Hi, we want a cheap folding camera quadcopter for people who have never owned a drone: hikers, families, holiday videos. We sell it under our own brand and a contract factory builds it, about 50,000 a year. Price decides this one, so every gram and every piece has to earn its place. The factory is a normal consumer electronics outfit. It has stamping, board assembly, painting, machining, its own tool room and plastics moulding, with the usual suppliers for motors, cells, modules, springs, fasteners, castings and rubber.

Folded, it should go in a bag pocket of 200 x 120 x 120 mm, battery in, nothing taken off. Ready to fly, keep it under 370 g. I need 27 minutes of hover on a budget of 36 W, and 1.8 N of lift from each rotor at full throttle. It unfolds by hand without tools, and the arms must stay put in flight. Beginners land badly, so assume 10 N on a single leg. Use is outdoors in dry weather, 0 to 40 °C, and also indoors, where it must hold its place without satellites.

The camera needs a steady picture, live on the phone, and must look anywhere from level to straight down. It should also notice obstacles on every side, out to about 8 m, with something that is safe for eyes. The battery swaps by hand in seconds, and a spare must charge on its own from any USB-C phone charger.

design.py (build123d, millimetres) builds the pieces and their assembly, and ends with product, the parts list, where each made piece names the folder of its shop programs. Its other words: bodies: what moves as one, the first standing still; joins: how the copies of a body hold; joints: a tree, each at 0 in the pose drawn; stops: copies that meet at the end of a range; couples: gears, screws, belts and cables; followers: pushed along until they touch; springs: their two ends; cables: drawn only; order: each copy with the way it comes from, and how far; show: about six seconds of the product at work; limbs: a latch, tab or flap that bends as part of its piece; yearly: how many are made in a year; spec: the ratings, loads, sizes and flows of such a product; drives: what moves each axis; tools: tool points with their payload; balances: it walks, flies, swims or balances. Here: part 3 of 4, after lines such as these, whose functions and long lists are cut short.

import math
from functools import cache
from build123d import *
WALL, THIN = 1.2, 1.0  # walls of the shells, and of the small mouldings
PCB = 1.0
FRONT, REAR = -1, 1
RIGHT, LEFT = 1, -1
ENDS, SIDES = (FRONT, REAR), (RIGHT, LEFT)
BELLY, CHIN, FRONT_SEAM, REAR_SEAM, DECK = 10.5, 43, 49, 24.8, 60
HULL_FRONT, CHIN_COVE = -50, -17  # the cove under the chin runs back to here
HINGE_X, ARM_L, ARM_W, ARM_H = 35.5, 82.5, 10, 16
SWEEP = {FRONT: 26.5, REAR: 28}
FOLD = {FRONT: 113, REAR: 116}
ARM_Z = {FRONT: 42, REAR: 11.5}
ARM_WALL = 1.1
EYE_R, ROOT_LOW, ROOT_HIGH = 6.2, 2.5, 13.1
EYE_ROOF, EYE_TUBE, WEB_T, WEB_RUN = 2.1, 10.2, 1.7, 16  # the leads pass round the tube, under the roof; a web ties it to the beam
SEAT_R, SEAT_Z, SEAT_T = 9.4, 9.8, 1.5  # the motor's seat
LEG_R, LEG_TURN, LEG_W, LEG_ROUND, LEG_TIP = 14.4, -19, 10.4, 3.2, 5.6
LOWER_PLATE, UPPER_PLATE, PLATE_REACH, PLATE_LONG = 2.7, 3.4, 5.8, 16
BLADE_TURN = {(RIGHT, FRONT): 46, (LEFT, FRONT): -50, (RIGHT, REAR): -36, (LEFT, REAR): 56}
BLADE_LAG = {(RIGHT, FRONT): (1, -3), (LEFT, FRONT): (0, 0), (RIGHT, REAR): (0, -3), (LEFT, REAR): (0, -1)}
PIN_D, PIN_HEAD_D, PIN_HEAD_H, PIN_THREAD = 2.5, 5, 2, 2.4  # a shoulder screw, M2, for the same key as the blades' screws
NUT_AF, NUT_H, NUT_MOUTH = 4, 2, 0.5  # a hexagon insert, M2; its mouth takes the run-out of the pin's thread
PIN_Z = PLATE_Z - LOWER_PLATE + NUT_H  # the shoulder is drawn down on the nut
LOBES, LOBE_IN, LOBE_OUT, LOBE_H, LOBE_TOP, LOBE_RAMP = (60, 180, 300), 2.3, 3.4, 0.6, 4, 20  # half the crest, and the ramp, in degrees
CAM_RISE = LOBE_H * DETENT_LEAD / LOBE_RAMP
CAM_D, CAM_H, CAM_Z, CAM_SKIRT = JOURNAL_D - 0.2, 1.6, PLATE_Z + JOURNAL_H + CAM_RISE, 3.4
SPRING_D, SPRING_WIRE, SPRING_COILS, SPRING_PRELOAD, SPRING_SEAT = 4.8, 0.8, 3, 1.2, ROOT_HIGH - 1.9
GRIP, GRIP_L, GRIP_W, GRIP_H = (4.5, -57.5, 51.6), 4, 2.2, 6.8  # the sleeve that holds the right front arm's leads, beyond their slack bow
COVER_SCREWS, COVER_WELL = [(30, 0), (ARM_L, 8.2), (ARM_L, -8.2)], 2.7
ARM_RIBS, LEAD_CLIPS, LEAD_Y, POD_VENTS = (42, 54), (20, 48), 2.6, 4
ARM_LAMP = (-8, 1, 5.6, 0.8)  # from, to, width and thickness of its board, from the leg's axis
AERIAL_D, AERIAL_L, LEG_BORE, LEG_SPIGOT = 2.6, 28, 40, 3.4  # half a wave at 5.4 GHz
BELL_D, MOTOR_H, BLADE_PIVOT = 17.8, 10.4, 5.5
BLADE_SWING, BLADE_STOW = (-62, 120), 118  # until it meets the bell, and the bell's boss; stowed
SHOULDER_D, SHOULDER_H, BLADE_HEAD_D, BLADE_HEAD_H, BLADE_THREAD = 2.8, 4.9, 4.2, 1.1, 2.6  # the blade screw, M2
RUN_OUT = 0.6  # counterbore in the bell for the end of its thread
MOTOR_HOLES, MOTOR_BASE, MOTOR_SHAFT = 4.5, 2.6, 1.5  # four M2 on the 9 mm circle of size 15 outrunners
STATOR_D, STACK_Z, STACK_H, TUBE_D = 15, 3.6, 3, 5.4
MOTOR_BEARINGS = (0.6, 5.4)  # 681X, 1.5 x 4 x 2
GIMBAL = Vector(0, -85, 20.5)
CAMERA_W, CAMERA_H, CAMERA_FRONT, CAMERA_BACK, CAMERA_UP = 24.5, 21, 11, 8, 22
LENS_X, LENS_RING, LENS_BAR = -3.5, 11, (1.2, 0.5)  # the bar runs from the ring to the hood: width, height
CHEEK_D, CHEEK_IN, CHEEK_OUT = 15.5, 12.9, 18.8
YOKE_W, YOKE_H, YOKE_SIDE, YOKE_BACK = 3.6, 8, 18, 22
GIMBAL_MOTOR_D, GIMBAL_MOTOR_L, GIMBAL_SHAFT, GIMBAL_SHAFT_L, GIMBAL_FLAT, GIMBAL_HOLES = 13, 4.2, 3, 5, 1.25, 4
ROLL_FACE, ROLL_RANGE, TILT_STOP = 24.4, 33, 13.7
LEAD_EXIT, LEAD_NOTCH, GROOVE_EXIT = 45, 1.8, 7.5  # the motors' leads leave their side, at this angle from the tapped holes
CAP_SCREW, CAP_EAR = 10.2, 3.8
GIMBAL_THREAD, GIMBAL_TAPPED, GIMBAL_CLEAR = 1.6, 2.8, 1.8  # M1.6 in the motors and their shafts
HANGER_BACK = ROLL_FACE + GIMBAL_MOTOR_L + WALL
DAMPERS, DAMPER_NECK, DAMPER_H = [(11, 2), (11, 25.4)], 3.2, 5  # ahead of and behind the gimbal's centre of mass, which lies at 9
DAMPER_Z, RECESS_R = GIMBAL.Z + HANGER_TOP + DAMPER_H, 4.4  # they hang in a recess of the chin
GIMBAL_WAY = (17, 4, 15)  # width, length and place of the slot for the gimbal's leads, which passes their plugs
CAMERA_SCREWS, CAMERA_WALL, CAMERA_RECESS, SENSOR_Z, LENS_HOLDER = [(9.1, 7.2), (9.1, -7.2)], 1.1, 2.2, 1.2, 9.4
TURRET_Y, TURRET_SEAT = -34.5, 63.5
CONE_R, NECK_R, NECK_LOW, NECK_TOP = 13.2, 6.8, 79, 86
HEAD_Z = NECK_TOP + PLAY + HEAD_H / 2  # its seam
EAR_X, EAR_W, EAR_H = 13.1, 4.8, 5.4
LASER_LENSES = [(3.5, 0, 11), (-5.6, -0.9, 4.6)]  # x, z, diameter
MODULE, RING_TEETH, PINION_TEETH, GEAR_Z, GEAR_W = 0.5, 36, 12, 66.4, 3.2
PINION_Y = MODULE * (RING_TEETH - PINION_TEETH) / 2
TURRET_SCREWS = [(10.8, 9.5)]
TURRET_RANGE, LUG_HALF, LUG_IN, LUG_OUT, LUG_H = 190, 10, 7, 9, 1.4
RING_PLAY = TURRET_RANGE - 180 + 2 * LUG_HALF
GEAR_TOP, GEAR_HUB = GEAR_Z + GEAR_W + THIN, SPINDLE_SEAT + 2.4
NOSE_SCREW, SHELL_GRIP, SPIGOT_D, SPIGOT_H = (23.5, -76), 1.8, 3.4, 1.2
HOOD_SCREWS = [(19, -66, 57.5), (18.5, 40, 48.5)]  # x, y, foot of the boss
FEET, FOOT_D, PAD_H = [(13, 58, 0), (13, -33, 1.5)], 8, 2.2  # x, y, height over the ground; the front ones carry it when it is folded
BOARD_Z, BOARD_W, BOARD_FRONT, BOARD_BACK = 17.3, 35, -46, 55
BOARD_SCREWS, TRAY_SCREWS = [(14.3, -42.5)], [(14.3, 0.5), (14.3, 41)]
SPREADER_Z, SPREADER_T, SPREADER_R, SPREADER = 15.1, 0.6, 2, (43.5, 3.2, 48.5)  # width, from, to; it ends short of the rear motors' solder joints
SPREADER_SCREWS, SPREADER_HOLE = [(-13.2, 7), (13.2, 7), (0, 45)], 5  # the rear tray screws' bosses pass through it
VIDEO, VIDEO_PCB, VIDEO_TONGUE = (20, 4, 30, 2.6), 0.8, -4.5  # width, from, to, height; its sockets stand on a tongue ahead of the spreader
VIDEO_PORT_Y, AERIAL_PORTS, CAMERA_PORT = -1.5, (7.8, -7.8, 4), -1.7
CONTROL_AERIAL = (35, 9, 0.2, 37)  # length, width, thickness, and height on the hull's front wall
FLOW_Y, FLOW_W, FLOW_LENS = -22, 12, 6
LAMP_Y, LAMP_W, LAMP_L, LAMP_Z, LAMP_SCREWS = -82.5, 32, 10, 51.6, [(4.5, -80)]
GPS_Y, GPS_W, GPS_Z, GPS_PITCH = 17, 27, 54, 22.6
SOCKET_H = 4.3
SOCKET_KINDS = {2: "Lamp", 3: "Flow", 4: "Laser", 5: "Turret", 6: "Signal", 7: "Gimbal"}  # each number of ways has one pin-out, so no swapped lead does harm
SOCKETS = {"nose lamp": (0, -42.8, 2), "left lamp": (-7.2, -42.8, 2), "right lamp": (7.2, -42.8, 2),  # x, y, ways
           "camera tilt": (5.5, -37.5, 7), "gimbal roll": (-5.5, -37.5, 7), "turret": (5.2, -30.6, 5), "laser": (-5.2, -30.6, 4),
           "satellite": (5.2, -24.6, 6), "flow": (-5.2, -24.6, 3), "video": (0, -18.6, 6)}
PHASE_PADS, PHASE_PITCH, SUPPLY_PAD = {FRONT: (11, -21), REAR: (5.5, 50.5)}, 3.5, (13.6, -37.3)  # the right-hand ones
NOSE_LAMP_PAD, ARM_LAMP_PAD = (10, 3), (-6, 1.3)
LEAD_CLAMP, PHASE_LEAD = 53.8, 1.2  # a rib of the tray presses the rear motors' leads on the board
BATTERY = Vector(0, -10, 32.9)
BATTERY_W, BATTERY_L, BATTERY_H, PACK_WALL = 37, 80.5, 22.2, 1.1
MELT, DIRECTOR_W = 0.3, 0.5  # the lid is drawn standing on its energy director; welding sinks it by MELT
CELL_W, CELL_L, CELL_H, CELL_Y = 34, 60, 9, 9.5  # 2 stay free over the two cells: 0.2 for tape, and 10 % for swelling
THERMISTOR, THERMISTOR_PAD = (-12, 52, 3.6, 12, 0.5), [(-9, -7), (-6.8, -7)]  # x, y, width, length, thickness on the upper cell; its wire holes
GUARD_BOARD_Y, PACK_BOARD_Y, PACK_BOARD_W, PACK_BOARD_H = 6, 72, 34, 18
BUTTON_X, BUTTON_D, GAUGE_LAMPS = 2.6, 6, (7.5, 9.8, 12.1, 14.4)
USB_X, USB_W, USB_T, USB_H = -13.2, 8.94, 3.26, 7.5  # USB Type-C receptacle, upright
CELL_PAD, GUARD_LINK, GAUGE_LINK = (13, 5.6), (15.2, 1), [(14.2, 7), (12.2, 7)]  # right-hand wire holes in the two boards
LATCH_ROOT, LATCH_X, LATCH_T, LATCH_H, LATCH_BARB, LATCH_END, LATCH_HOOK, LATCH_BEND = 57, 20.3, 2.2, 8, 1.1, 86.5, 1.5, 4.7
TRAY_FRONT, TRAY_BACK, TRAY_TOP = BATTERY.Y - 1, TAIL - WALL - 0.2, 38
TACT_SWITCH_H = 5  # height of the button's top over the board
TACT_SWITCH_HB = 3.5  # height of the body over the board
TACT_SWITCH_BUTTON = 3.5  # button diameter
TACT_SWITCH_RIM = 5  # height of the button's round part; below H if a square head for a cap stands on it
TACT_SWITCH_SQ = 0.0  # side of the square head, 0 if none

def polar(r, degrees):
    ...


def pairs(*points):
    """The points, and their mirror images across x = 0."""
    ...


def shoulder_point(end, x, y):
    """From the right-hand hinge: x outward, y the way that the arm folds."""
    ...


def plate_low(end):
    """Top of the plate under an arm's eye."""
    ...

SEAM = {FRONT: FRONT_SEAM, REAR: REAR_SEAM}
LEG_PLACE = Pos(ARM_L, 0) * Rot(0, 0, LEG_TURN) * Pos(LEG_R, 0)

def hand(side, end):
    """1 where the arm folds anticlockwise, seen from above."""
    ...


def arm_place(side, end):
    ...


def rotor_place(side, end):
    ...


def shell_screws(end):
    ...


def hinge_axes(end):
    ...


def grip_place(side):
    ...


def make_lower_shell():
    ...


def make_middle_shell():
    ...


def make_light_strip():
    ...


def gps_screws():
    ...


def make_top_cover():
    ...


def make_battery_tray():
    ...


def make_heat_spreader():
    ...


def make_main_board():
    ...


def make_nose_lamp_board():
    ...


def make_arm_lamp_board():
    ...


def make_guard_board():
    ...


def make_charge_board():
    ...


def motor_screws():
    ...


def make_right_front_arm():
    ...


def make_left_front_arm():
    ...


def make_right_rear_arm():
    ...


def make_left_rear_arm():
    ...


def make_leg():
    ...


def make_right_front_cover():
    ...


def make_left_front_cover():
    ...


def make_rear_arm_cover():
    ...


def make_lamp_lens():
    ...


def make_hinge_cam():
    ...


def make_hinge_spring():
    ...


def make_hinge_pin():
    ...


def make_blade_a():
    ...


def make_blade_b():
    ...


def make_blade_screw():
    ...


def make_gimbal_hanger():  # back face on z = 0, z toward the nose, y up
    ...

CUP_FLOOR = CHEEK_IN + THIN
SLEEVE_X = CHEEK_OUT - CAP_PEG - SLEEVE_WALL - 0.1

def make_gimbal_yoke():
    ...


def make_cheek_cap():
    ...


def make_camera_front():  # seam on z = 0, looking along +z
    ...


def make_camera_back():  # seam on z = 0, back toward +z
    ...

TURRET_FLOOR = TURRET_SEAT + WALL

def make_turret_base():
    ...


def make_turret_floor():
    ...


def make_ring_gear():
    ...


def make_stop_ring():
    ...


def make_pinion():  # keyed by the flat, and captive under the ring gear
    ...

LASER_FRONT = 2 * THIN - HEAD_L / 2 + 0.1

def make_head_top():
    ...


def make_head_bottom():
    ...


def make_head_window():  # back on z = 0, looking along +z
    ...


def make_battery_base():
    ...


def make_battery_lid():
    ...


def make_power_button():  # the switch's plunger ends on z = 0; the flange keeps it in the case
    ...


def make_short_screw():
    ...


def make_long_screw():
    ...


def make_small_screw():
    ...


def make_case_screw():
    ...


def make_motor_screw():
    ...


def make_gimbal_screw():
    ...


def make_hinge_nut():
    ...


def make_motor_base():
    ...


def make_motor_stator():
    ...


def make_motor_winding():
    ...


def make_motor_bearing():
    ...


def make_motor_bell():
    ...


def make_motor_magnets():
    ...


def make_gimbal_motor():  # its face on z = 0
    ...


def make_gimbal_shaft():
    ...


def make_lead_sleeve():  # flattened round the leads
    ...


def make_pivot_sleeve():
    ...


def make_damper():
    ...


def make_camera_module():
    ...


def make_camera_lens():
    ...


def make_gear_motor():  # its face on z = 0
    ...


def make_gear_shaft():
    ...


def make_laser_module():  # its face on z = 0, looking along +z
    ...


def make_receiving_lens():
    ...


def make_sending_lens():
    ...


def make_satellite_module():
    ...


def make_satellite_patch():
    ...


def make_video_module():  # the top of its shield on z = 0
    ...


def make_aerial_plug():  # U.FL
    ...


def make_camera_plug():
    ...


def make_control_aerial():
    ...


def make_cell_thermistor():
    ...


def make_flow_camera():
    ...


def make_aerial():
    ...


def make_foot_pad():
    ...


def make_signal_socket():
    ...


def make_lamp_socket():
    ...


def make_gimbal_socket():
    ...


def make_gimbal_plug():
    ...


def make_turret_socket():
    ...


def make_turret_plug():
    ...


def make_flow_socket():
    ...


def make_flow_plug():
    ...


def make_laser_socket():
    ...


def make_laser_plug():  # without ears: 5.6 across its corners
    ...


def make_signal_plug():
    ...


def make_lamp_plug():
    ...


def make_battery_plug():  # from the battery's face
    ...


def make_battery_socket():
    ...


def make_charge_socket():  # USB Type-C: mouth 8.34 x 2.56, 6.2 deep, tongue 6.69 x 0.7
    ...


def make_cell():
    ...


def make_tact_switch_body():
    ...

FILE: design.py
def make_tact_switch_button():
    with BuildPart() as button:
        with Locations((0, 0, TACT_SWITCH_HB - 0.8)):
            Cylinder(TACT_SWITCH_BUTTON / 2, TACT_SWITCH_RIM - TACT_SWITCH_HB + 0.8, align=(Align.CENTER, Align.CENTER, Align.MIN))
        chamfer(button.faces().sort_by(Axis.Z)[-1].edges(), 0.15)
        if TACT_SWITCH_SQ:
            with Locations((0, 0, (TACT_SWITCH_RIM + TACT_SWITCH_H) / 2)):
                Box(TACT_SWITCH_SQ, TACT_SWITCH_SQ, TACT_SWITCH_H - TACT_SWITCH_RIM)  # a cap presses onto it
    return button.part


# ---------------------------------------------------------------- where the pieces stand
CORNERS = [(side, end) for end in ENDS for side in SIDES]  # copies 1 to 4: right front, left front, right rear, left rear
CORNER_NAMES = ["right front", "left front", "right rear", "left rear"]
FLIP = Rot(180, 0, 0)
FORWARD = Rot(90, 0, 0)  # z toward the nose, y up
CAMERA_PLACE = Pos(GIMBAL) * Rot(90 - CAMERA_UP, 0, 0)
HANGER_PLACE = Pos(GIMBAL) * Pos(0, HANGER_BACK) * FORWARD
ROLL_PLACE = Pos(GIMBAL) * Pos(0, ROLL_FACE) * FORWARD
TILT_PLACE = CAMERA_PLACE * Pos(CUP_FLOOR, 0) * Rot(0, -90, 0) * Rot(0, 0, -90)
TILT_MOTOR_PLACE = Pos(GIMBAL) * Pos(CUP_FLOOR, 0) * Rot(0, -90, 0) * Rot(0, 0, 90)
VIDEO_PORTS = Pos(0, VIDEO_PORT_Y, SPREADER_Z - VIDEO[3] + VIDEO_PCB)
CONTROL_AERIAL_PLACE = Pos(0, HULL_FRONT + WALL - 0.13, CONTROL_AERIAL[3]) * Rot(-89.4, 0, 0)
THERMISTOR_PLACE = Pos(BATTERY) * Pos(*THERMISTOR[:2], PACK_WALL - BATTERY_H / 2 + 2 * CELL_H)
TURRET_PLACE = Pos(0, TURRET_Y)
HEAD_PLACE = TURRET_PLACE * Pos(0, 0, HEAD_Z)
LASER_PLACE = HEAD_PLACE * Pos(0, LASER_FRONT) * FORWARD
GEAR_MOTOR_PLACE = TURRET_PLACE * Pos(0, PINION_Y, TURRET_FLOOR)
PACK_BOARD_PLACE = Pos(BATTERY) * Pos(0, PACK_BOARD_Y) * Rot(-90, 0, 0)
GUARD_BOARD_PLACE = Pos(BATTERY) * Pos(0, GUARD_BOARD_Y + PCB) * FORWARD
SWITCH_PLACE = PACK_BOARD_PLACE * Pos(BUTTON_X, 0, PCB) * Rot(0, 0, 90)
BOARD_TOP = BOARD_Z + PCB


def motor_place(side, end):
    return arm_place(side, end) * Pos(ARM_L, 0, SEAT_Z)


def blade_places(side, end):
    return [rotor_place(side, end) * Rot(0, 0, turn) * Pos(BLADE_PIVOT, 0, MOTOR_H) * Rot(0, 0, lag) for turn, lag in zip((0, 180), BLADE_LAG[side, end])]


def leg_place(side):
    return arm_place(side, FRONT) * Pos(ARM_L, 0) * Rot(0, 0, side * LEG_TURN) * Pos(LEG_R, 0)


def socket_places(ways):
    return [Pos(x, y, BOARD_TOP) for x, y, n in SOCKETS.values() if n == ways]


if __name__ == "__main__":
    short_screw, long_screw, small_screw, case_screw = make_short_screw(), make_long_screw(), make_small_screw(), make_case_screw()
    motor_screw, gimbal_screw, blade_screw, blade_a, blade_b = make_motor_screw(), make_gimbal_screw(), make_blade_screw(), make_blade_a(), make_blade_b()
    base, stator, winding, bearing, bell, magnets = make_motor_base(), make_motor_stator(), make_motor_winding(), make_motor_bearing(), make_motor_bell(), make_motor_magnets()
    rear_cover, lens, lamp, aerial, pad = make_rear_arm_cover(), make_lamp_lens(), make_arm_lamp_board(), make_aerial(), make_foot_pad()
    pin, cam, spring, damper, cap, cell = make_hinge_pin(), make_hinge_cam(), make_hinge_spring(), make_damper(), make_cheek_cap(), make_cell()
    gimbal_motor, gimbal_shaft, leg, sleeve, nut, aerial_plug = make_gimbal_motor(), make_gimbal_shaft(), make_leg(), make_lead_sleeve(), make_hinge_nut(), make_aerial_plug()
    signal_socket, signal_plug, lamp_socket, lamp_plug = make_signal_socket(), make_signal_plug(), make_lamp_socket(), make_lamp_plug()
    gimbal_socket, gimbal_plug = make_gimbal_socket(), make_gimbal_plug()
    assembly = Compound(children=[
        Location() * make_lower_shell(),  # Lower shell-1
        Location() * make_middle_shell(),  # Middle shell-1
        Location() * make_top_cover(),  # Top cover-1
        Location() * make_light_strip(),  # Light strip-1
        Location() * make_battery_tray(),  # Battery tray-1
        *[Pos(x, y, SEAM[end] - SPIGOT_H - SHELL_GRIP) * FLIP * long_screw for end in ENDS for x, y in shell_screws(end)],  # Shell screw
        *[Pos(x, y, z - WALL) * FLIP * short_screw for x, y, z in pairs(*HOOD_SCREWS)],  # Hood screw
        *[Pos(x, y, z + PAD_H) * pad for x, y, z in pairs(*FEET)],  # Foot pad
        Pos(0, 0, BOARD_Z) * make_main_board(),  # Main board-1
        *[Pos(x, y, BOARD_TOP) * short_screw for x, y in pairs(*BOARD_SCREWS)],  # Board screw
        *[Pos(x, y, BOARD_TOP + WALL) * long_screw for x, y in pairs(*TRAY_SCREWS)],  # Tray screw
        *[place * signal_socket for place in socket_places(6)],  # Signal socket
        *[place * signal_plug for place in socket_places(6)],  # Signal plug
        *[place * gimbal_socket for place in socket_places(7)],  # Gimbal socket
        *[place * gimbal_plug for place in socket_places(7)],  # Gimbal plug
        socket_places(5)[0] * make_turret_socket(),  # Turret socket-1
        socket_places(5)[0] * make_turret_plug(),  # Turret plug-1
        socket_places(3)[0] * make_flow_socket(),  # Flow socket-1
        socket_places(3)[0] * make_flow_plug(),  # Flow plug-1
        socket_places(4)[0] * make_laser_socket(),  # Laser socket-1
        socket_places(4)[0] * make_laser_plug(),  # Laser plug-1
        *[place * lamp_socket for place in socket_places(2)],  # Lamp socket
        *[place * lamp_plug for place in socket_places(2)],  # Lamp plug
        Pos(BATTERY) * make_battery_plug(),  # Battery plug-1
        Pos(0, 0, SPREADER_Z) * make_heat_spreader(),  # Heat spreader-1
        Pos(0, 0, SPREADER_Z) * make_video_module(),  # Video module-1
        *[VIDEO_PORTS * Pos(x, 0) * aerial_plug for x in AERIAL_PORTS],  # Aerial plug
        VIDEO_PORTS * Pos(CAMERA_PORT, 0) * make_camera_plug(),  # Camera plug-1
        CONTROL_AERIAL_PLACE * make_control_aerial(),  # Control aerial-1
        *[Pos(x, y, SPREADER_Z + SPREADER_T) * small_screw for x, y in SPREADER_SCREWS],  # Spreader screw
        Pos(0, FLOW_Y, BELLY + WALL) * make_flow_camera(),  # Flow camera-1
        Pos(0, LAMP_Y, LAMP_Z) * make_nose_lamp_board(),  # Nose lamp board-1
        *[Pos(x, y, LAMP_Z + PCB) * small_screw for x, y in pairs(*LAMP_SCREWS)],  # Lamp screw
        Pos(0, GPS_Y, GPS_Z) * make_satellite_module(),  # Satellite module-1
        Pos(0, GPS_Y, GPS_Z + PCB) * make_satellite_patch(),  # Satellite patch-1
        *[Pos(x, y, GPS_Z) * FLIP * small_screw for x, y in gps_screws()],  # Satellite screw
        arm_place(RIGHT, FRONT) * make_right_front_arm(),  # Right front arm-1
        arm_place(LEFT, FRONT) * make_left_front_arm(),  # Left front arm-1
        arm_place(RIGHT, REAR) * make_right_rear_arm(),  # Right rear arm-1
        arm_place(LEFT, REAR) * make_left_rear_arm(),  # Left rear arm-1
        arm_place(RIGHT, FRONT) * make_right_front_cover(),  # Right front cover-1
        arm_place(LEFT, FRONT) * make_left_front_cover(),  # Left front cover-1
        *[arm_place(side, REAR) * rear_cover for side in SIDES],  # Rear arm cover
        *[arm_place(*c) * Pos(x, y, COVER_WELL - ARM_WALL) * FLIP * short_screw for c in CORNERS for x, y in COVER_SCREWS],  # Arm screw
        *[leg_place(side) * leg for side in SIDES],  # Leg
        *[leg_place(side) * lens for side in SIDES],  # Lamp lens
        *[leg_place(side) * Pos(0, 0, ARM_WALL) * lamp for side in SIDES],  # Arm lamp board
        *[leg_place(side) * Pos(0, 0, -LEG_BORE) * aerial for side in SIDES],  # Aerial
        *[arm_place(*c) * Pos(0, 0, PIN_Z) * pin for c in CORNERS],  # Hinge pin
        *[Pos(x, y, plate_low(end) - LOWER_PLATE) * nut for end in ENDS for x, y in hinge_axes(end)],  # Hinge nut
        *[arm_place(*c) * Pos(0, 0, CAM_Z) * cam for c in CORNERS],  # Hinge cam
        *[arm_place(*c) * Pos(0, 0, CAM_Z + CAM_H) * spring for c in CORNERS],  # Hinge spring
        *[grip_place(side) * sleeve for side in SIDES],  # Lead sleeve
        *[motor_place(*c) * base for c in CORNERS],  # Motor base
        *[motor_place(*c) * stator for c in CORNERS],  # Motor stator
        *[motor_place(*c) * winding for c in CORNERS],  # Motor winding
        *[motor_place(*c) * Pos(0, 0, z) * bearing for c in CORNERS for z in MOTOR_BEARINGS],  # Motor bearing
        *[rotor_place(*c) * bell for c in CORNERS],  # Motor bell
        *[rotor_place(*c) * magnets for c in CORNERS],  # Motor magnets
        *[motor_place(*c) * Pos(x, y, -SEAT_T) * FLIP * motor_screw for c in CORNERS for x, y in motor_screws()],  # Motor screw
        *[place * blade_a for c in CORNERS if hand(*c) < 0 for place in blade_places(*c)],  # Blade A
        *[place * blade_b for c in CORNERS if hand(*c) > 0 for place in blade_places(*c)],  # Blade B
        *[place * blade_screw for c in CORNERS for place in blade_places(*c)],  # Blade screw
        HANGER_PLACE * make_gimbal_hanger(),  # Gimbal hanger-1
        *[Pos(x, GIMBAL.Y + y, DAMPER_Z) * damper for x, y in pairs(*DAMPERS)],  # Damper
        *[place * gimbal_motor for place in (ROLL_PLACE, TILT_MOTOR_PLACE)],  # Gimbal motor
        *[place * gimbal_shaft for place in (ROLL_PLACE, TILT_PLACE)],  # Gimbal shaft
        *[HANGER_PLACE * Pos(x, y) * FLIP * gimbal_screw for x, y in pairs((GIMBAL_HOLES, 0))],  # Gimbal screw
        Pos(GIMBAL) * make_gimbal_yoke(),  # Gimbal yoke-1
        Pos(GIMBAL) * Pos(0, YOKE_BACK - YOKE_W) * FORWARD * gimbal_screw,  # Yoke screw-1

        *[Pos(GIMBAL) * Rot(0, 90 * side, 0) * Pos(0, 0, CHEEK_OUT) * cap for side in SIDES],  # Cheek cap
        *[Pos(GIMBAL) * Rot(0, 90 * side, 0) * Pos(0, CAP_SCREW, CHEEK_OUT + THIN) * case_screw for side in SIDES],  # Cap screw
        Pos(GIMBAL) * Rot(0, -90, 0) * Pos(0, 0, SLEEVE_X) * make_pivot_sleeve(),  # Pivot sleeve-1
        CAMERA_PLACE * make_camera_front(),  # Camera front-1
        CAMERA_PLACE * FLIP * make_camera_back(),  # Camera back-1
        CAMERA_PLACE * Pos(LENS_X, 0) * make_camera_module(),  # Camera module-1
        CAMERA_PLACE * Pos(LENS_X, 0, CAMERA_FRONT - CAMERA_RECESS - 1) * make_camera_lens(),  # Camera lens-1
        *[CAMERA_PLACE * Pos(x, y, -1.5) * FLIP * case_screw for x, y in CAMERA_SCREWS],  # Camera screw
        TURRET_PLACE * make_turret_base(),  # Turret base-1
        TURRET_PLACE * Pos(0, 0, TURRET_SEAT) * make_turret_floor(),  # Turret floor-1
        *[TURRET_PLACE * Pos(x, y, TURRET_SEAT - WALL) * FLIP * long_screw for x, y in pairs(*TURRET_SCREWS)],  # Turret screw
        GEAR_MOTOR_PLACE * make_gear_motor(),  # Turret motor-1
        GEAR_MOTOR_PLACE * make_gear_shaft(),  # Turret motor shaft-1
        TURRET_PLACE * Pos(0, PINION_Y, GEAR_Z) * make_pinion(),  # Pinion-1
        TURRET_PLACE * Pos(0, 0, GEAR_Z) * make_ring_gear(),  # Ring gear-1
        TURRET_PLACE * Pos(0, 0, GEAR_TOP + 0.1) * make_stop_ring(),  # Stop ring-1
        HEAD_PLACE * make_head_bottom(),  # Head bottom-1
        HEAD_PLACE * make_head_top(),  # Head top-1
        *[HEAD_PLACE * Pos(x, y, 2) * case_screw for x, y in pairs((EAR_X, 0))],  # Head screw
        LASER_PLACE * make_head_window(),  # Head window-1
        LASER_PLACE * make_laser_module(),  # Laser module-1
        LASER_PLACE * Pos(*LASER_LENSES[0][:2]) * make_receiving_lens(),  # Receiving lens-1
        LASER_PLACE * Pos(*LASER_LENSES[1][:2]) * make_sending_lens(),  # Sending lens-1
        Pos(BATTERY) * make_battery_base(),  # Battery base-1
        Pos(BATTERY) * Pos(0, 0, MELT) * make_battery_lid(),  # Battery lid-1
        *[Pos(BATTERY) * Pos(0, CELL_Y, PACK_WALL - BATTERY_H / 2 + CELL_H * (k + 0.5)) * cell for k in range(2)],  # Cell
        THERMISTOR_PLACE * make_cell_thermistor(),  # Cell thermistor-1
        Pos(BATTERY) * make_battery_socket(),  # Battery socket-1
        GUARD_BOARD_PLACE * make_guard_board(),  # Guard board-1
        PACK_BOARD_PLACE * make_charge_board(),  # Charge board-1
        PACK_BOARD_PLACE * Pos(USB_X, 0, PCB) * make_charge_socket(),  # Charge socket-1
        SWITCH_PLACE * make_tact_switch_body(),  # Power switch-1
        SWITCH_PLACE * make_tact_switch_button(),  # Switch plunger-1
        SWITCH_PLACE * Pos(0, 0, TACT_SWITCH_H) * make_power_button(),  # Power button-1
    ])


# ---------------------------------------------------------------- the product
def at(place, *point):
    return [round(v, 3) for v in (place * Pos(*point or (0, 0, 0))).position]


def copies(name, first, count=None):
    """copies("Pin", 3): Pin-1 to Pin-3; copies("Pin", 5, 2): Pin-5 and Pin-6."""
    return [f"{name}-{k}" for k in (range(first, first + count) if count else range(1, first + 1))]


def put(names, way=None, travel=30):
    return {"put": [names] if isinstance(names, str) else names, **({"from": way, "travel": travel} if way else {})}


def group(name, *steps):
    return {"group": name, "steps": list(steps)}


def made(name, material, finish, **more):
    return {name: {"folder": name.lower().replace(" ", "_"), "material": material, "finish": finish, **more}}


def bought(name, what, material, finish, grams, **more):
    return {name: {"bought": what, "material": material, "finish": finish, "grams": grams, **more}}


def tapped(d, pitch, places, z0, z1):
    return [{"male": False, "d": d, "pitch": pitch, "from": [x, y, z0], "to": [x, y, z1]} for x, y in places]


UP, DOWN, AHEAD, BEHIND = [0, 0, 1], [0, 0, -1], [0, -1, 0], [0, 1, 0]
DARK, BLACK = "#2b2b2e plastic", "#19191b plastic"
MOTOR = "brushless outrunner motor 1503, 2500 KV, 7.6 V 30 W, shaft 1.5, bell tapped M2 for two blades"
GIMBAL_MOTOR = "brushless gimbal motor 13 x 4, 7.6 V 1 W, 20 ohm, with ball bearings and Hall angle sensor, shaft 3 tapped M1.6, lead at the side"
GEAR_MOTOR = "planetary gear motor 6 x 17, 3.3 V 0.3 W, 136:1, with Hall position sensor"
CAMERA = "camera module, M8 lens, with a six-axis gyro (I2C) on its sensor board, 3.3 V 0.5 W, with lead"
LASER = "infrared laser ranging module, class 1, 10 m, 5 V 0.3 W, with lead"
SATELLITE = "satellite receiver and compass module, 18 mm patch, 5 V 0.2 W, with lead"
SWITCH = "tactile switch 6 x 6 x 5, surface mount, 1.6 N"
ARMS = ["Right front arm-1", "Left front arm-1", "Right rear arm-1", "Left rear arm-1"]
COVERS = ["Right front cover-1", "Left front cover-1", "Rear arm cover-1", "Rear arm cover-2"]
BLADES = [copies("Blade B", 1, 2), copies("Blade A", 1, 2), copies("Blade A", 3, 2), copies("Blade B", 3, 2)]
BOARD_SOCKETS, BOARD_PLUGS = ([copy for ways, kind in SOCKET_KINDS.items() for copy in copies(f"{kind} {half}", len(socket_places(ways)))] for half in ("socket", "plug"))
LENS_WAY = list(CAMERA_PLACE.z_axis.direction)

pieces = {
    **made("Top cover", "PC-ABS", "#3b3b3d paint"), **made("Light strip", "PC", "#c9cfec plastic"),
    **made("Battery tray", "ABS", BLACK), **made("Heat spreader", "aluminium 5052-H32", "aluminium"),
    **made("Lamp lens", "PC", "#18181a plastic"), **made("Head window", "PC", "#211e22 plastic"),  # smoked PC that lets light through
    **made("Hinge cam", "acetal (POM)", BLACK), **made("Ring gear", "PA6", "#e8e0c8 plastic"), **made("Pinion", "acetal (POM)", "white plastic"),
    **made("Stop ring", "acetal (POM)", "white plastic"), **made("Hinge spring", "spring steel", "steel"),
    **made("Hinge pin", "bolt steel 23MnB4", "nickel steel", threads=[{"male": True, "d": 2, "pitch": 0.4, "from": [0, 0, -0.4], "to": [0, 0, -PIN_THREAD]}]),
    **made("Blade screw", "bolt steel 23MnB4", "nickel steel", threads=[{"male": True, "d": 2, "pitch": 0.4, "from": [0, 0, -0.4], "to": [0, 0, -BLADE_THREAD]}]),
    **made("Blade A", "PA6-GF30", "#3a3a3b plastic"), **made("Blade B", "PA6-GF30", "#3a3a3b plastic"),
    **{k: v for name in ("Lower shell", "Middle shell", "Right front arm", "Left front arm", "Right rear arm", "Left rear arm", "Right front cover", "Left front cover", "Rear arm cover", "Leg")
       for k, v in made(name, "PC-ABS", DARK).items()},
    **{k: v for name in ("Battery base", "Battery lid", "Power button") for k, v in made(name, "PC-ABS V0", DARK).items()},
    **{k: v for name in ("Gimbal hanger", "Gimbal yoke", "Cheek cap") for k, v in made(name, "PC-ABS", BLACK).items()},
    **{k: v for name in ("Camera front", "Camera back", "Turret base", "Turret floor", "Head bottom", "Head top") for k, v in made(name, "ABS", BLACK).items()},
    **{k: v for name in ("Main board", "Nose lamp board", "Arm lamp board", "Guard board", "Charge board") for k, v in made(name, "FR4", "green").items()},
    **{name: {"bought": "TAPPING 1.7x5", "finish": "blackened steel"} for name in ("Hood screw", "Board screw", "Arm screw")},
    **{name: {"bought": "TAPPING 1.7x6", "finish": "blackened steel"} for name in ("Shell screw", "Tray screw", "Turret screw")},
    **{name: {"bought": "TAPPING 1.4x4", "finish": "blackened steel"} for name in ("Lamp screw", "Satellite screw", "Spreader screw")},
    **{name: {"bought": "TAPPING 1.4x5", "finish": "blackened steel"} for name in ("Camera screw", "Head screw", "Cap screw")},
    **{name: {"bought": "ISO7045 M1.6x3", "finish": "blackened steel"} for name in ("Gimbal screw", "Yoke screw")},
    "Motor screw": {"bought": "ISO7045 M2x4"},
    **bought("Hinge nut", "brass hexagon press-in insert for plastics, M2, 4 across flats, 2 long, counterbored", "brass", "brass", 0.18, threads=tapped(2, 0.4, [(0, 0)], NUT_H - NUT_MOUTH, 0)),
    **bought("Motor base", MOTOR, "aluminium", "black anodised", 1.2, threads=tapped(2, 0.4, motor_screws(), 0, MOTOR_BASE)),
    **bought("Motor stator", MOTOR, "silicon steel", "steel", 1.9), **bought("Motor winding", MOTOR, "copper", "copper", 2),
    **bought("Motor bearing", MOTOR, "steel", "steel", 0.15), **bought("Motor magnets", MOTOR, "neodymium", "nickel", 1),
    **bought("Motor bell", MOTOR, "aluminium and steel", "#ddd2c6 metal", 3.4, threads=tapped(2, 0.4, pairs((BLADE_PIVOT, 0)), MOTOR_H - RUN_OUT, MOTOR_H - MOTOR_BASE)),
    **bought("Gimbal motor", GIMBAL_MOTOR, "steel and copper", "black anodised", 3.3, threads=tapped(GIMBAL_THREAD, 0.35, pairs((GIMBAL_HOLES, 0)), -GIMBAL_MOTOR_L, GIMBAL_TAPPED - GIMBAL_MOTOR_L)),
    **bought("Gimbal shaft", GIMBAL_MOTOR, "steel", "steel", 0.4, threads=tapped(GIMBAL_THREAD, 0.35, [(0, 0)], GIMBAL_SHAFT_L, GIMBAL_SHAFT_L - GIMBAL_TAPPED)),
    **bought("Lead sleeve", "silicone cable sleeve 4 x 0.45, cut to 4", "silicone", "black rubber", 0.03),
    **bought("Pivot sleeve", "brass eyelet 7 x 5.6, flange 9.4", "brass", "brass", 0.38),
    **bought("Damper", "hollow silicone gimbal damper ball 6.6 x 5, wall 0.8, necks 3.2, 30 Shore A", "silicone", "black rubber", 0.13),
    **bought("Camera module", CAMERA, "plastic and FR4", BLACK, 3), **bought("Camera lens", CAMERA, "glass", "#3a1c22 plastic", 0.1),
    **bought("Turret motor", GEAR_MOTOR, "steel", "steel", 1.8), **bought("Turret motor shaft", GEAR_MOTOR, "steel", "steel", 0.2),
    **bought("Laser module", LASER, "plastic and FR4", BLACK, 2.5),
    **bought("Receiving lens", LASER, "acrylic", "#4d484e plastic", 0.2), **bought("Sending lens", LASER, "acrylic", "#4d484e plastic", 0.05),
    **bought("Satellite module", SATELLITE, "FR4", "#1d3f8a plastic", 3), **bought("Satellite patch", SATELLITE, "ceramic", "#c9a987 plastic", 6),
    **bought("Video module", "5 GHz Wi-Fi video and 2.4 GHz control module, 5 V 1.5 W, three U.FL sockets, camera socket, with lead", "FR4 and tinplate", "tin", 4.5),
    **bought("Aerial plug", "U.FL plug for 0.8 coaxial cable", "brass", "brass", 0.04), **bought("Camera plug", "board-to-board plug, 20 ways, 0.4 pitch, keyed", "LCP", BLACK, 0.04),
    **bought("Control aerial", "self-adhesive flexible dipole aerial 35 x 9, 2.4 GHz, on 0.8 coaxial cable", "polyimide", "#c8792a plastic", 0.3),
    **bought("Cell thermistor", "film NTC thermistor, 10k, 0.5 thick, with leads", "polyimide", "#c8792a plastic", 0.05),
    **bought("Flow camera", "optical flow camera module 12 x 12, 3.3 V 0.1 W, with lead", "plastic and FR4", BLACK, 1),
    **bought("Aerial", "sleeve dipole aerial, 5 GHz, on 0.8 coaxial cable", "brass", "brass", 0.6),
    **bought("Foot pad", "self-adhesive rubber foot 8 x 2.2, 1 kg", "rubber", "black rubber", 0.12),
    **bought("Signal socket", "JST SH socket BM06B-SRSS, 6 ways, 1 A", "PA6", "#e9e2cf plastic", 0.12), **bought("Signal plug", "JST SH plug SHR-06V, 6 ways, 1 A", "PA6", "white plastic", 0.08),
    **bought("Gimbal socket", "JST SH socket BM07B-SRSS, 7 ways, 1 A", "PA6", "#e9e2cf plastic", 0.14), **bought("Gimbal plug", "JST SH plug SHR-07V, 7 ways, 1 A", "PA6", "white plastic", 0.09),
    **bought("Turret socket", "JST SH socket BM05B-SRSS, 5 ways, 1 A", "PA6", "#e9e2cf plastic", 0.11), **bought("Turret plug", "JST SH plug SHR-05V, 5 ways, 1 A", "PA6", "white plastic", 0.07),
    **bought("Flow socket", "JST SH socket BM03B-SRSS, 3 ways, 1 A", "PA6", "#e9e2cf plastic", 0.08), **bought("Flow plug", "JST SH plug SHR-03V, 3 ways, 1 A", "PA6", "white plastic", 0.05),
    **bought("Laser socket", "JST SH socket BM04B-SRSS, 4 ways, 1 A", "PA6", "#e9e2cf plastic", 0.09), **bought("Laser plug", "JST SH plug SHR-04V-S, 4 ways, 1 A", "PA6", "white plastic", 0.06),
    **bought("Lamp socket", "JST SH socket BM02B-SRSS, 2 ways, 1 A", "PA6", "#e9e2cf plastic", 0.06), **bought("Lamp plug", "JST SH plug SHR-02V, 2 ways, 1 A", "PA6", "white plastic", 0.04),
    **bought("Battery plug", "battery blade plug, 5 ways, 2.5 pitch, 10 A a blade", "PA6 and brass", BLACK, 1.5),
    **bought("Battery socket", "battery blade socket, 5 ways, 2.5 pitch, 10 A a blade", "PA6 and bronze", BLACK, 1.3),
    **bought("Charge socket", "USB Type-C socket GT-USB-7051A, upright, 7.5 high, 5 V 3 A", "stainless steel and LCP", "stainless steel", 0.6),
    **bought("Cell", "high-voltage lithium polymer pouch cell 903460, 3.8 V, 2200 mAh, 8 C, 15 C for 10 s", "lithium polymer", "aluminium", 32),
    **bought("Power switch", SWITCH, "pa6", "black plastic", 0.25), **bought("Switch plunger", SWITCH, "pom", "grey plastic", 0.034),
}

bodies = {
    "frame": ["Lower shell-1"],
    "gimbal yoke": ["Gimbal yoke-1", "Gimbal shaft-1", "Yoke screw-1", "Gimbal motor-2", "Pivot sleeve-1", *copies("Cheek cap", 2), *copies("Cap screw", 2)],
    "camera": ["Camera front-1", "Camera back-1", "Camera module-1", "Camera lens-1", "Gimbal shaft-2", *copies("Camera screw", 2)],
    "turret head": ["Head bottom-1", "Head top-1", "Head window-1", "Laser module-1", "Receiving lens-1", "Sending lens-1", "Ring gear-1", *copies("Head screw", 2)],
    "pinion": ["Pinion-1", "Turret motor shaft-1"],
    "stop ring": ["Stop ring-1"],
    "battery": ["Battery base-1", "Battery lid-1", *copies("Cell", 2), "Cell thermistor-1", "Battery socket-1", "Guard board-1", "Charge board-1", "Charge socket-1", "Power switch-1"],
    "button": ["Power button-1", "Switch plunger-1"],
}
joins = [
    ["Light strip-1", "Middle shell-1", "glue"], ["Flow camera-1", "Lower shell-1", "glue"],
    ["Video module-1", "Heat spreader-1", "glue"], ["Cell-1", "Battery base-1", "glue"], ["Cell-2", "Cell-1", "glue"],  # thermal tape, and double-sided tape
    ["Cell thermistor-1", "Cell-2", "glue"], ["Control aerial-1", "Lower shell-1", "glue"], *([pad, "Lower shell-1", "glue"] for pad in copies("Foot pad", 4)),
    ["Yoke screw-1", "Gimbal shaft-1", "glue"], *([screw, "Gimbal motor-1", "glue"] for screw in copies("Gimbal screw", 2)),  # a dry locking patch, safe on plastics, which a driver undoes
    *(join for k in range(1, 5) for join in ([f"Hinge nut-{k}", "Lower shell-1", "press"], [f"Hinge pin-{k}", f"Hinge nut-{k}", "glue"])),  # the same patch
    *([plug, "Video module-1", "press"] for plug in ("Camera plug-1", *copies("Aerial plug", 3))),
    *([damper, piece, "snap"] for damper in copies("Damper", 4) for piece in ("Lower shell-1", "Gimbal hanger-1")),
    *(join for fixed, free in zip(BOARD_SOCKETS, BOARD_PLUGS) for join in ([fixed, "Main board-1", "solder"], [free, fixed, "press"])),  # the plugs pull out by hand
    ["Battery plug-1", "Battery tray-1", "glue"], ["Turret motor-1", "Turret floor-1", "glue"], *([sleeve, "Lower shell-1", "clamp"] for sleeve in copies("Lead sleeve", 2)),
    ["Gimbal shaft-2", "Camera front-1", "glue"], ["Camera lens-1", "Camera module-1", "glue"], ["Ring gear-1", "Head bottom-1", "glue"], ["Pinion-1", "Turret motor shaft-1", "press"],
    ["Battery lid-1", "Battery base-1", "weld"],  # ultrasonically
    ["Battery socket-1", "Guard board-1", "solder"], ["Charge socket-1", "Charge board-1", "solder"],
    ["Power switch-1", "Charge board-1", "solder"], ["Power button-1", "Switch plunger-1", "press"],
]
joints = [
    {"name": "gimbal roll", "type": "hinge", "on": "frame", "moves": "gimbal yoke", "at": list(GIMBAL), "axis": BEHIND, "range": [-ROLL_RANGE, ROLL_RANGE]},
    {"name": "camera tilt", "type": "hinge", "on": "gimbal yoke", "moves": "camera", "at": list(GIMBAL), "axis": [1, 0, 0], "range": [0, CAMERA_UP + 90]},
    {"name": "turret", "type": "hinge", "on": "frame", "moves": "turret head", "at": at(TURRET_PLACE, 0, 0, NECK_LOW), "axis": UP, "range": [-TURRET_RANGE, TURRET_RANGE]},
    {"name": "stop ring", "type": "hinge", "on": "frame", "moves": "stop ring", "at": at(TURRET_PLACE, 0, 0, GEAR_TOP + 2), "axis": UP, "range": [-RING_PLAY, RING_PLAY]},
    {"name": "turret pinion", "type": "hinge", "on": "frame", "moves": "pinion", "at": at(GEAR_MOTOR_PLACE), "axis": UP},
    {"name": "battery", "type": "slide", "on": "frame", "moves": "battery", "at": list(BATTERY), "axis": BEHIND, "range": [0, BATTERY_L + 2], "comes_out": True,
     "after": {"right latch": LATCH_BEND, "left latch": LATCH_BEND}, "holds_by": ["Battery base-1", "Middle shell-1"]},
    {"name": "power button", "type": "slide", "on": "battery", "moves": "button", "at": at(SWITCH_PLACE, 0, 0, TACT_SWITCH_H), "axis": AHEAD, "range": [0, 0.25]},
]
drives = [
    {"joint": "gimbal roll", "by": ["Gimbal motor-1", "Gimbal shaft-1"], "rated": 0.002, "peak": 0.003, "speed": 120},
    {"joint": "camera tilt", "by": ["Gimbal motor-2", "Gimbal shaft-2"], "rated": 0.002, "peak": 0.003, "speed": 120},
    {"joint": "turret", "by": ["Turret motor-1", "Turret motor shaft-1"], "rated": 0.012, "peak": 0.025, "speed": 180},
]
stops = [{"joint": "battery", "at": 0, "between": ["Battery base-1", "Battery tray-1"]},
         *({"joint": "gimbal roll", "at": way * ROLL_RANGE, "between": ["Gimbal yoke-1", "Gimbal hanger-1"]} for way in SIDES),
         *({"joint": "stop ring", "at": way * RING_PLAY, "between": ["Stop ring-1", "Turret base-1"]} for way in SIDES)]
followers, springs, arm_steps = [{"joint": "stop ring", "between": ["Stop ring-1", "Ring gear-1"], "pushed": True}], [], []


def stowed(k):
    """Before an arm folds, its blades are swung side by side and laid back along it."""
    (side, end), name = CORNERS[k], CORNER_NAMES[k]
    way, swings = hand(side, end), (BLADE_STOW, BLADE_STOW - 180)
    turn = 270 - side * (90 - end * SWEEP[end]) + way * BLADE_STOW - BLADE_TURN[side, end]
    return {f"{name} rotor": (turn + 180) % 360 - 180, **{f"{name} blade {j}": swing + way * lag for j, (swing, lag) in enumerate(zip(swings, BLADE_LAG[side, end]), 1)}}


for k, ((side, end), name) in enumerate(zip(CORNERS, CORNER_NAMES)):
    n, way, place = k + 1, hand(side, end), arm_place(side, end)
    fixed = [f"Motor base-{n}", f"Motor stator-{n}", f"Motor winding-{n}", *copies("Motor bearing", 2 * k + 1, 2)]
    turning = [f"Motor bell-{n}", f"Motor magnets-{n}"]
    fittings = [f"Lamp lens-{n}", f"Arm lamp board-{n}", f"Aerial-{n}", f"Leg-{n}"] if end == FRONT else []
    bodies[f"{name} arm"] = [ARMS[k], COVERS[k], *fixed, *fittings, *copies("Motor screw", 4 * k + 1, 4), *copies("Arm screw", 3 * k + 1, 3), f"Hinge spring-{n}"]
    bodies[f"{name} cam"] = [f"Hinge cam-{n}"]
    bodies[f"{name} rotor"] = [*turning, *copies("Blade screw", 2 * k + 1, 2)]
    first = stowed(k)
    if end == FRONT:  # the rear arm folds first, and lies under this one
        first |= {**stowed(k + 2), f"{CORNER_NAMES[k + 2]} fold": FOLD[REAR]}
    joints += [
        {"name": f"{name} fold", "type": "hinge", "on": "frame", "moves": f"{name} arm", "at": at(place, 0, 0, ARM_H / 2), "axis": [0, 0, way], "range": [0, FOLD[end]],
         "after": first, "lifted": True, "holds_by": [f"Hinge cam-{n}", "Lower shell-1"]},
        {"name": f"{name} detent", "type": "slide", "on": f"{name} arm", "moves": f"{name} cam", "at": at(place, 0, 0, ROOT_LOW), "axis": UP, "range": [-CAM_RISE, LOBE_H - CAM_RISE]},
        {"name": f"{name} rotor", "type": "hinge", "on": f"{name} arm", "moves": f"{name} rotor", "at": at(motor_place(side, end)), "axis": UP},
    ]
    for j, (copy, pivot, lag) in enumerate(zip(BLADES[k], blade_places(side, end), BLADE_LAG[side, end]), 1):
        bodies[f"{name} blade {j}"] = [copy]
        joints.append({"name": f"{name} blade {j}", "type": "hinge", "on": f"{name} rotor", "moves": f"{name} blade {j}", "at": at(pivot), "axis": [0, 0, -way],
                       "range": [limit + way * lag for limit in BLADE_SWING], "holds_by": "load"})  # spinning pulls it straight
    joins += [*([screw, turning[0], "glue"] for screw in copies("Blade screw", 2 * k + 1, 2)),
              *([screw, fixed[0], "glue"] for screw in copies("Motor screw", 4 * k + 1, 4))]  # a dry locking patch, safe on plastics, which a driver undoes
    drives.append({"joint": f"{name} rotor", "by": [fixed[0], turning[0]], "rated": 0.009, "peak": 0.018, "speed": 60000})
    stops += [{"joint": f"{name} fold", "at": angle, "between": [ARMS[k], "Lower shell-1"]} for angle in (0, FOLD[end])]
    followers.append({"joint": f"{name} detent", "between": [f"Hinge cam-{n}", "Lower shell-1"], "toward": -1})
    springs.append({"copy": f"Hinge spring-{n}", "from": [f"{name} cam", at(place, 0, 0, CAM_Z + CAM_H)], "to": [f"{name} arm", at(place, 0, 0, SPRING_SEAT)]})
    steps = [put(ARMS[k]), put(fixed + turning, UP), put(copies("Motor screw", 4 * k + 1, 4), DOWN)]
    if fittings:
        window, light, antenna, stilt = fittings
        joins += [[window, ARMS[k], "glue"], [stilt, ARMS[k], "glue"], [light, stilt, "glue"], [antenna, stilt, "glue"]]  # the leg with solvent cement
        steps += [put(window, DOWN), group(f"{name} leg", put(stilt), put(antenna, UP, 45), put(light, UP)), put(f"@{name} leg", DOWN)]
    arm_steps.append(group(f"{name} arm", *steps, put(COVERS[k], DOWN, 50), put(copies("Arm screw", 3 * k + 1, 3), DOWN),
                           put(f"Hinge spring-{n}", DOWN), put(f"Hinge cam-{n}", DOWN)))  # greased, and keyed in plain view

order = [
    put("Lower shell-1"), put(copies("Foot pad", 4), DOWN), put(copies("Hinge nut", 4), DOWN), put("Flow camera-1", UP, 50),
    {"put": ["Control aerial-1"], "path": [[0, 5, 0], [0, 0, 30]]},
    group("video", put("Heat spreader-1"), put("Video module-1", DOWN)), put("@video", UP, 50), put(copies("Spreader screw", 3), UP, 50),
    group("camera", put("Camera front-1"), put(["Camera module-1", "Camera lens-1"], [-v for v in LENS_WAY]), put("Camera back-1", [-v for v in LENS_WAY]),
          put(copies("Camera screw", 2), [-v for v in LENS_WAY])),
    group("gimbal", put("Gimbal hanger-1"), put(["Gimbal motor-1", "Gimbal shaft-1"], AHEAD), put(copies("Gimbal screw", 2), BEHIND), put(copies("Damper", 4), UP),
          put("Gimbal yoke-1", AHEAD, 50), put("Yoke screw-1", AHEAD), put("@camera", AHEAD), put(["Gimbal motor-2", "Gimbal shaft-2"], [1, 0, 0]), put("Pivot sleeve-1", [-1, 0, 0]),
          put("Cheek cap-1", [1, 0, 0]), put("Cheek cap-2", [-1, 0, 0]), put("Cap screw-1", [1, 0, 0]), put("Cap screw-2", [-1, 0, 0])),
    put("@gimbal", DOWN, 50), put("Nose lamp board-1", UP), put(copies("Lamp screw", 2), UP),
    *arm_steps, *(put(f"@{name} arm", UP, 60) for name in CORNER_NAMES), put(copies("Hinge pin", 4), UP),
    put(["Camera plug-1", *copies("Aerial plug", 3)], UP, 50),  # while the video module lies open
    # The battery plug's leads are soldered on the bench, the motors' from above while the board is held at the rim, before it is lowered
    group("board", put("Main board-1"), put(BOARD_SOCKETS, UP)), put("@board", UP, 50), put(copies("Board screw", 2), UP, 50),
    group("tray", put("Battery tray-1"), put("Battery plug-1", UP)), put("@tray", UP, 50), put(copies("Tray screw", 4), UP, 50), put(copies("Lead sleeve", 2), UP),
    group("laser", put(["Laser module-1", "Receiving lens-1", "Sending lens-1"]), put("Head window-1", AHEAD)),
    group("head", put("Head bottom-1"), put("@laser", UP), put("Head top-1", UP), put(copies("Head screw", 2), UP)),
    group("turret drive", put("Turret floor-1"), put(["Turret motor-1", "Turret motor shaft-1"], DOWN), put("Pinion-1", UP)),
    group("turret", put("Turret base-1"), put("@head", UP), put("Stop ring-1", DOWN), put("Ring gear-1", DOWN), put("@turret drive", DOWN)),
    group("hood", put("Top cover-1"), put("@turret", UP), put(copies("Turret screw", 2), DOWN), put(["Satellite module-1", "Satellite patch-1"], DOWN), put(copies("Satellite screw", 4), DOWN)),
    group("top", put("Middle shell-1"), put("Light strip-1", AHEAD), put("@hood", UP, 40), put(copies("Hood screw", 4), DOWN, 40)),
    put(BOARD_PLUGS, UP, 50),  # the top's three leads have loops that let it stand 60 open
    put("@top", UP, 60), put(copies("Shell screw", 8), DOWN, 50),
    put(copies("Blade A", 4) + copies("Blade B", 4), UP), put(copies("Blade screw", 8), UP),
    group("guard", put("Guard board-1"), put("Battery socket-1", AHEAD)),
    group("gauge", put("Charge board-1"), put("Charge socket-1", BEHIND), put(["Power switch-1", "Switch plunger-1"], BEHIND), put("Power button-1", BEHIND)),
    group("battery", put("Battery base-1"), put("Cell-1", UP), put("Cell-2", UP), put("Cell thermistor-1", UP), put("@guard", UP), put("@gauge", UP), put("Battery lid-1", UP)),
    put("@battery", BEHIND, 90),
]


def on(body, place, *points):
    return [(body, Vector(at(place, *p))) for p in points]


def framed(*points):
    return on("frame", Location(), *points)


def lead(d, colour, *runs, bend=8):
    """A cable along corners (body, point), each rounded as widely as its neighbours allow, up to so many diameters."""
    corners = [corner for run in runs for corner in run]
    legs = [q - p for (_, p), (_, q) in zip(corners, corners[1:])]
    tangents = [0, *(math.tan(math.radians(a.get_angle(b)) / 2) for a, b in zip(legs, legs[1:])), 0]
    through = [(*corners[0], legs[0])]
    for k in range(1, len(legs)):
        (body, p), a, b = corners[k], legs[k - 1], legs[k]
        radius = min(bend * d, *(0.96 * legs[j].length / (tangents[j] + tangents[j + 1] + 1e-6) for j in (k - 1, k)))
        run = radius * tangents[k]
        through += [(body, p - a.normalized() * run, a), (body, p + b.normalized() * run, b)] if run > 0.3 else [(body, p, a + b)]
    through.append((*corners[-1], legs[-1]))
    return {"d": d, "finish": f"{colour} plastic", "through": [[body, [round(v, 2) for v in p], [round(v, 3) for v in way.normalized()]] for body, p, way in through]}


def through_arm(k, z, *start):
    """From points in the pod along the arm at height z, and round the eye's tube. Folding unwinds 11 from it, which a bow in the body takes up."""
    side, end = CORNERS[k]
    step = (LEAVES + SWEEP[end] - MEETS) / 2
    turn = (WRAP_R - LEAD_Y * math.sin(math.radians(MEETS))) / math.cos(math.radians(MEETS))
    wrap = [(*polar(WRAP_R / math.cos(math.radians(step / 2)), MEETS + step * j), z) for j in (0.5, 1.5)]
    points = [*start, (ARM_L - 22, LEAD_Y, z), (turn, LEAD_Y, z), *wrap]
    return on(f"{CORNER_NAMES[k]} arm", arm_place(side, end), *((x, hand(side, end) * y, z) for x, y, z in points))


def from_hinge(k, run, z):
    """A point on the line on which the leads leave the tube."""
    side, end = CORNERS[k]
    x, y = shoulder_point(end, *(a + b for a, b in zip(polar(WRAP_R, LEAVES), polar(run, LEAVES + 90))))
    return side * x, y, ARM_Z[end] + z


def through_sleeve(k, z):
    """A front arm's bow over the chin, and the sleeve behind it."""
    x, top = CORNERS[k][0] * GRIP[0], ARM_Z[FRONT] + z + SLEEVE_RISE
    corner = from_hinge(k, 20, z + SLEEVE_RISE)
    return framed(from_hinge(k, 8, z), corner, (corner[0], BOW_Y[FRONT], top), (x, BOW_Y[FRONT], top), (x, HULL_FRONT - 1, top))


def to_plug(name, z=31, pin=0):
    x, y, _ = SOCKETS[name]
    return framed((x + pin, y, z), (x + pin, y, BOARD_TOP + SOCKET_H + 1.6))


def to_video(side, x, y, gap=-24):
    """Down past the main board's edge and under it, to a plug on the video module."""
    z = at(VIDEO_PORTS)[2] + 1.4
    return framed((side * 19.2, gap - 8, 29), (side * 19.2, gap, z), (x, -11, z), (x, VIDEO_PORT_Y + y, z))


def service_loop(side, z):
    """Lies round the front bay, and lets the top stand 60 open."""
    return framed((side * 16, -28, z), (side * 16, -45.5, z - 1), (-side * 16, -45.5, z - 2), (-side * 16, -30.6, z - 4))


def over_chin(x):
    """Up through hanger and chin, and back over the arms' bows."""
    y = GIMBAL.Y + GIMBAL_WAY[2]
    return framed((x, y, GIMBAL.Z + 17), (x, y, 57), (x, -42, 57))


def through_yoke(side, core=0):
    """Out of the cup's notch and along the yoke's groove, then up in a bow that is slack for the roll."""
    x, y, z, rise = YOKE_SIDE - YOKE_W / 2, YOKE_BACK - YOKE_W / 2, core - 2.9, side * GROOVE_EXIT + core
    out = polar(CHEEK_D / 2 + 1.2, -LEAD_EXIT)
    return (on("gimbal yoke", Pos(GIMBAL), (side * (x + 0.9), out[0], out[1] + core), (side * x, CAP_SCREW - 0.6, z), (side * x, y - 3.7, z), (side * (x - 3.7), y, z),
               (rise, y, z), (rise, y - 4.2, z), (rise, y - 4.2, 5))
            + on("frame", Pos(GIMBAL), (rise - side / 2, 7.5, 14)) + over_chin(rise - side / 2))


# Supply rails
#   VBAT  7.6 V, 4.9 A in hover. The processor reads the whole current on a shunt, and takes the throttle back at 17 A, which is full thrust;
#         the cells give 17.6 A steadily and 33 A for 10 s. 30 A fuse, protection and switching transistors on the guard board; two blades
#         for each pole; two 1.8 leads to the main board. It feeds the four speed controllers (3.9 A each; 4.9 A in the three 1.2 leads to
#         each motor) and the two gimbal drivers (0.4 A each at most).
#   USB   5 V, 2 A: step-up charger with balancer on the charge board, 0.8 A to the cells, its thermistor taped on the upper cell.
#         Four 0.8 leads link the two boards; the plus lead is fused with 2 A and the middle tap with 0.5 A, both on the guard board.
#   +5V   0.8 A, step-down converter on the main board: video, satellite and laser modules, nose and arm lamps (switched by the processor).
#   +3V3  0.2 A, regulator from +5V: processor, inertial sensor, barometer, flow camera, Hall sensors, turret driver and motor.
# The camera is fed by the video module, which also takes the three aerials, and passes the bus of the camera's gyro on to the processor.
# Plugs on the main board: lamps 2 ways, flow camera 3 (it only sends), laser 4, turret 5, satellite and video modules 6, gimbal motors 7.
# The power button switches the battery's output, and so cuts all drives.
cables, CORES, POLES = [], (-0.55, 0, 0.55), ((1, "red"), (-1, "black"))
PHASE_COLOURS = ("#33201a", "#303034", "black")  # brown, grey and black, for phases A, B and C
LINK_COLOURS = {1: ("red", "yellow"), -1: ("blue", "black")}  # plus and switch; middle tap and minus
WRAP_R, MEETS, LEAVES = EYE_TUBE / 2 + 0.7, 50, 117  # the leads meet the tube at this angle from the arm, and leave it at this one from the body's +x
SLEEVE_RISE, BOW_Y = 2.6, {FRONT: -66, REAR: 59.5}
LAMP_PIN = {1: -0.5, -1: 0.5}  # x in a lamp's plug: red goes to pin 2, +5V, and black to pin 1, the switched return
NOSE_LEAD_Z = {1: 55.6, -1: 56.4}  # the nose lamp's leads cross behind its board
for k, (side, end) in enumerate(CORNERS):
    for j, colour in enumerate(PHASE_COLOURS):
        x, y, z, across = side * (PHASE_PADS[end][0] + (1 - j) * PHASE_PITCH), PHASE_PADS[end][1], 5.6 + 1.25 * j, 1.25 * (j - 1)
        if end == FRONT:
            top = ARM_Z[end] + z + SLEEVE_RISE
            inside = through_sleeve(k, z) + framed((x, -40, top), (x, y, top), (x, y, BOARD_TOP))
        else:  # they lie flat on the board, under the tray's rib
            corner, flat, bow = from_hinge(k, 15.4, z), BOARD_TOP + PHASE_LEAD / 2, BOW_Y[end] + 0.8 * j
            inside = framed(corner, (corner[0], bow, corner[2]), (x, bow, flat), (x, y, flat))
        cables.append(lead(PHASE_LEAD, colour, through_arm(k, z, (ARM_L - 6.6, across, SEAT_Z + STACK_Z - 0.7), (ARM_L - 6.6, across, z - 1.6)), inside, bend=3.5))
    if end == FRONT:
        leg = lambda *p: at(LEG_PLACE, *p)
        for pole, colour in POLES:
            x, y, z = ARM_LAMP_PAD[0], side * pole * ARM_LAMP_PAD[1], 9.35 + 0.26 * pole
            cables.append(lead(0.5, colour, through_arm(k, z, leg(x, y, ARM_WALL + ARM_LAMP[3]), leg(x - 1, y, 4.6), (ARM_L - 12, LEAD_Y + 0.3 * pole, 4.6)), through_sleeve(k, z),
                               to_plug(("right lamp", "left lamp")[k], ARM_Z[end] + z, LAMP_PIN[pole])))
        cables.append(lead(0.8, "grey", through_arm(k, 4.4, leg(0, 0, AERIAL_L - LEG_BORE), leg(2.3, 0, -2), leg(2.3, 0, 3.6), leg(-8, -2, 3.8)), through_sleeve(k, 4.4),
                           framed((side * 18, -43, 47)), to_video(side, AERIAL_PORTS[k], -3), bend=5))
for (pole, colour), hole in zip(POLES, THERMISTOR_PAD[::-1]):
    x, y = SUPPLY_PAD
    cables += [lead(1.8, colour, framed((pole * 5, TRAY_FRONT - 4.5, BATTERY.Z), (pole * 5, y + 4, BATTERY.Z), (pole * x, y, 27), (pole * x, y, BOARD_TOP))),
               lead(0.6, colour, framed(*((pole * NOSE_LAMP_PAD[0], LAMP_Y + NOSE_LAMP_PAD[1], z) for z in (LAMP_Z + PCB, NOSE_LEAD_Z[pole])), (LAMP_PIN[pole], -73, NOSE_LEAD_Z[pole])),
                    to_plug("nose lamp", NOSE_LEAD_Z[pole], LAMP_PIN[pole])),
               lead(0.3, "black", on("battery", THERMISTOR_PLACE, *((pole / 2, THERMISTOR[3] / 2 + run, 0.3) for run in (0, 3))),
                    on("battery", PACK_BOARD_PLACE, (hole[0], hole[1] - 1.3, -2.4), (*hole, -1.2), (*hole, 0)))]
    for level in (-1, 1):  # the cells lie back to back, in series
        x, z = pole * level * CELL_PAD[0], level * CELL_PAD[1]
        cables.append(lead(1.8, colour, on("battery", Pos(BATTERY), (x, CELL_Y, z), (x, GUARD_BOARD_Y + PCB, z))))
    for level, (x, y), link in zip((1, -1), GAUGE_LINK, LINK_COLOURS[pole]):  # in the groove between the cells
        groove, z = pole * (CELL_W / 2 - 0.1), PACK_WALL - BATTERY_H / 2 + CELL_H + 0.45 * level
        cables.append(lead(0.8, link, on("battery", Pos(BATTERY), (pole * GUARD_LINK[0], GUARD_BOARD_Y + PCB, level * GUARD_LINK[1]), (groove, CELL_Y - 0.8, z), (groove, PACK_BOARD_Y - 1.1, z),
                                         (pole * x, PACK_BOARD_Y - 1.2, 3 - y), (pole * x, PACK_BOARD_Y, -y)), bend=3.2))
motor_side, clear = polar(GIMBAL_MOTOR_D / 2, LEAD_EXIT), polar(CHEEK_D / 2 + 2, LEAD_EXIT)
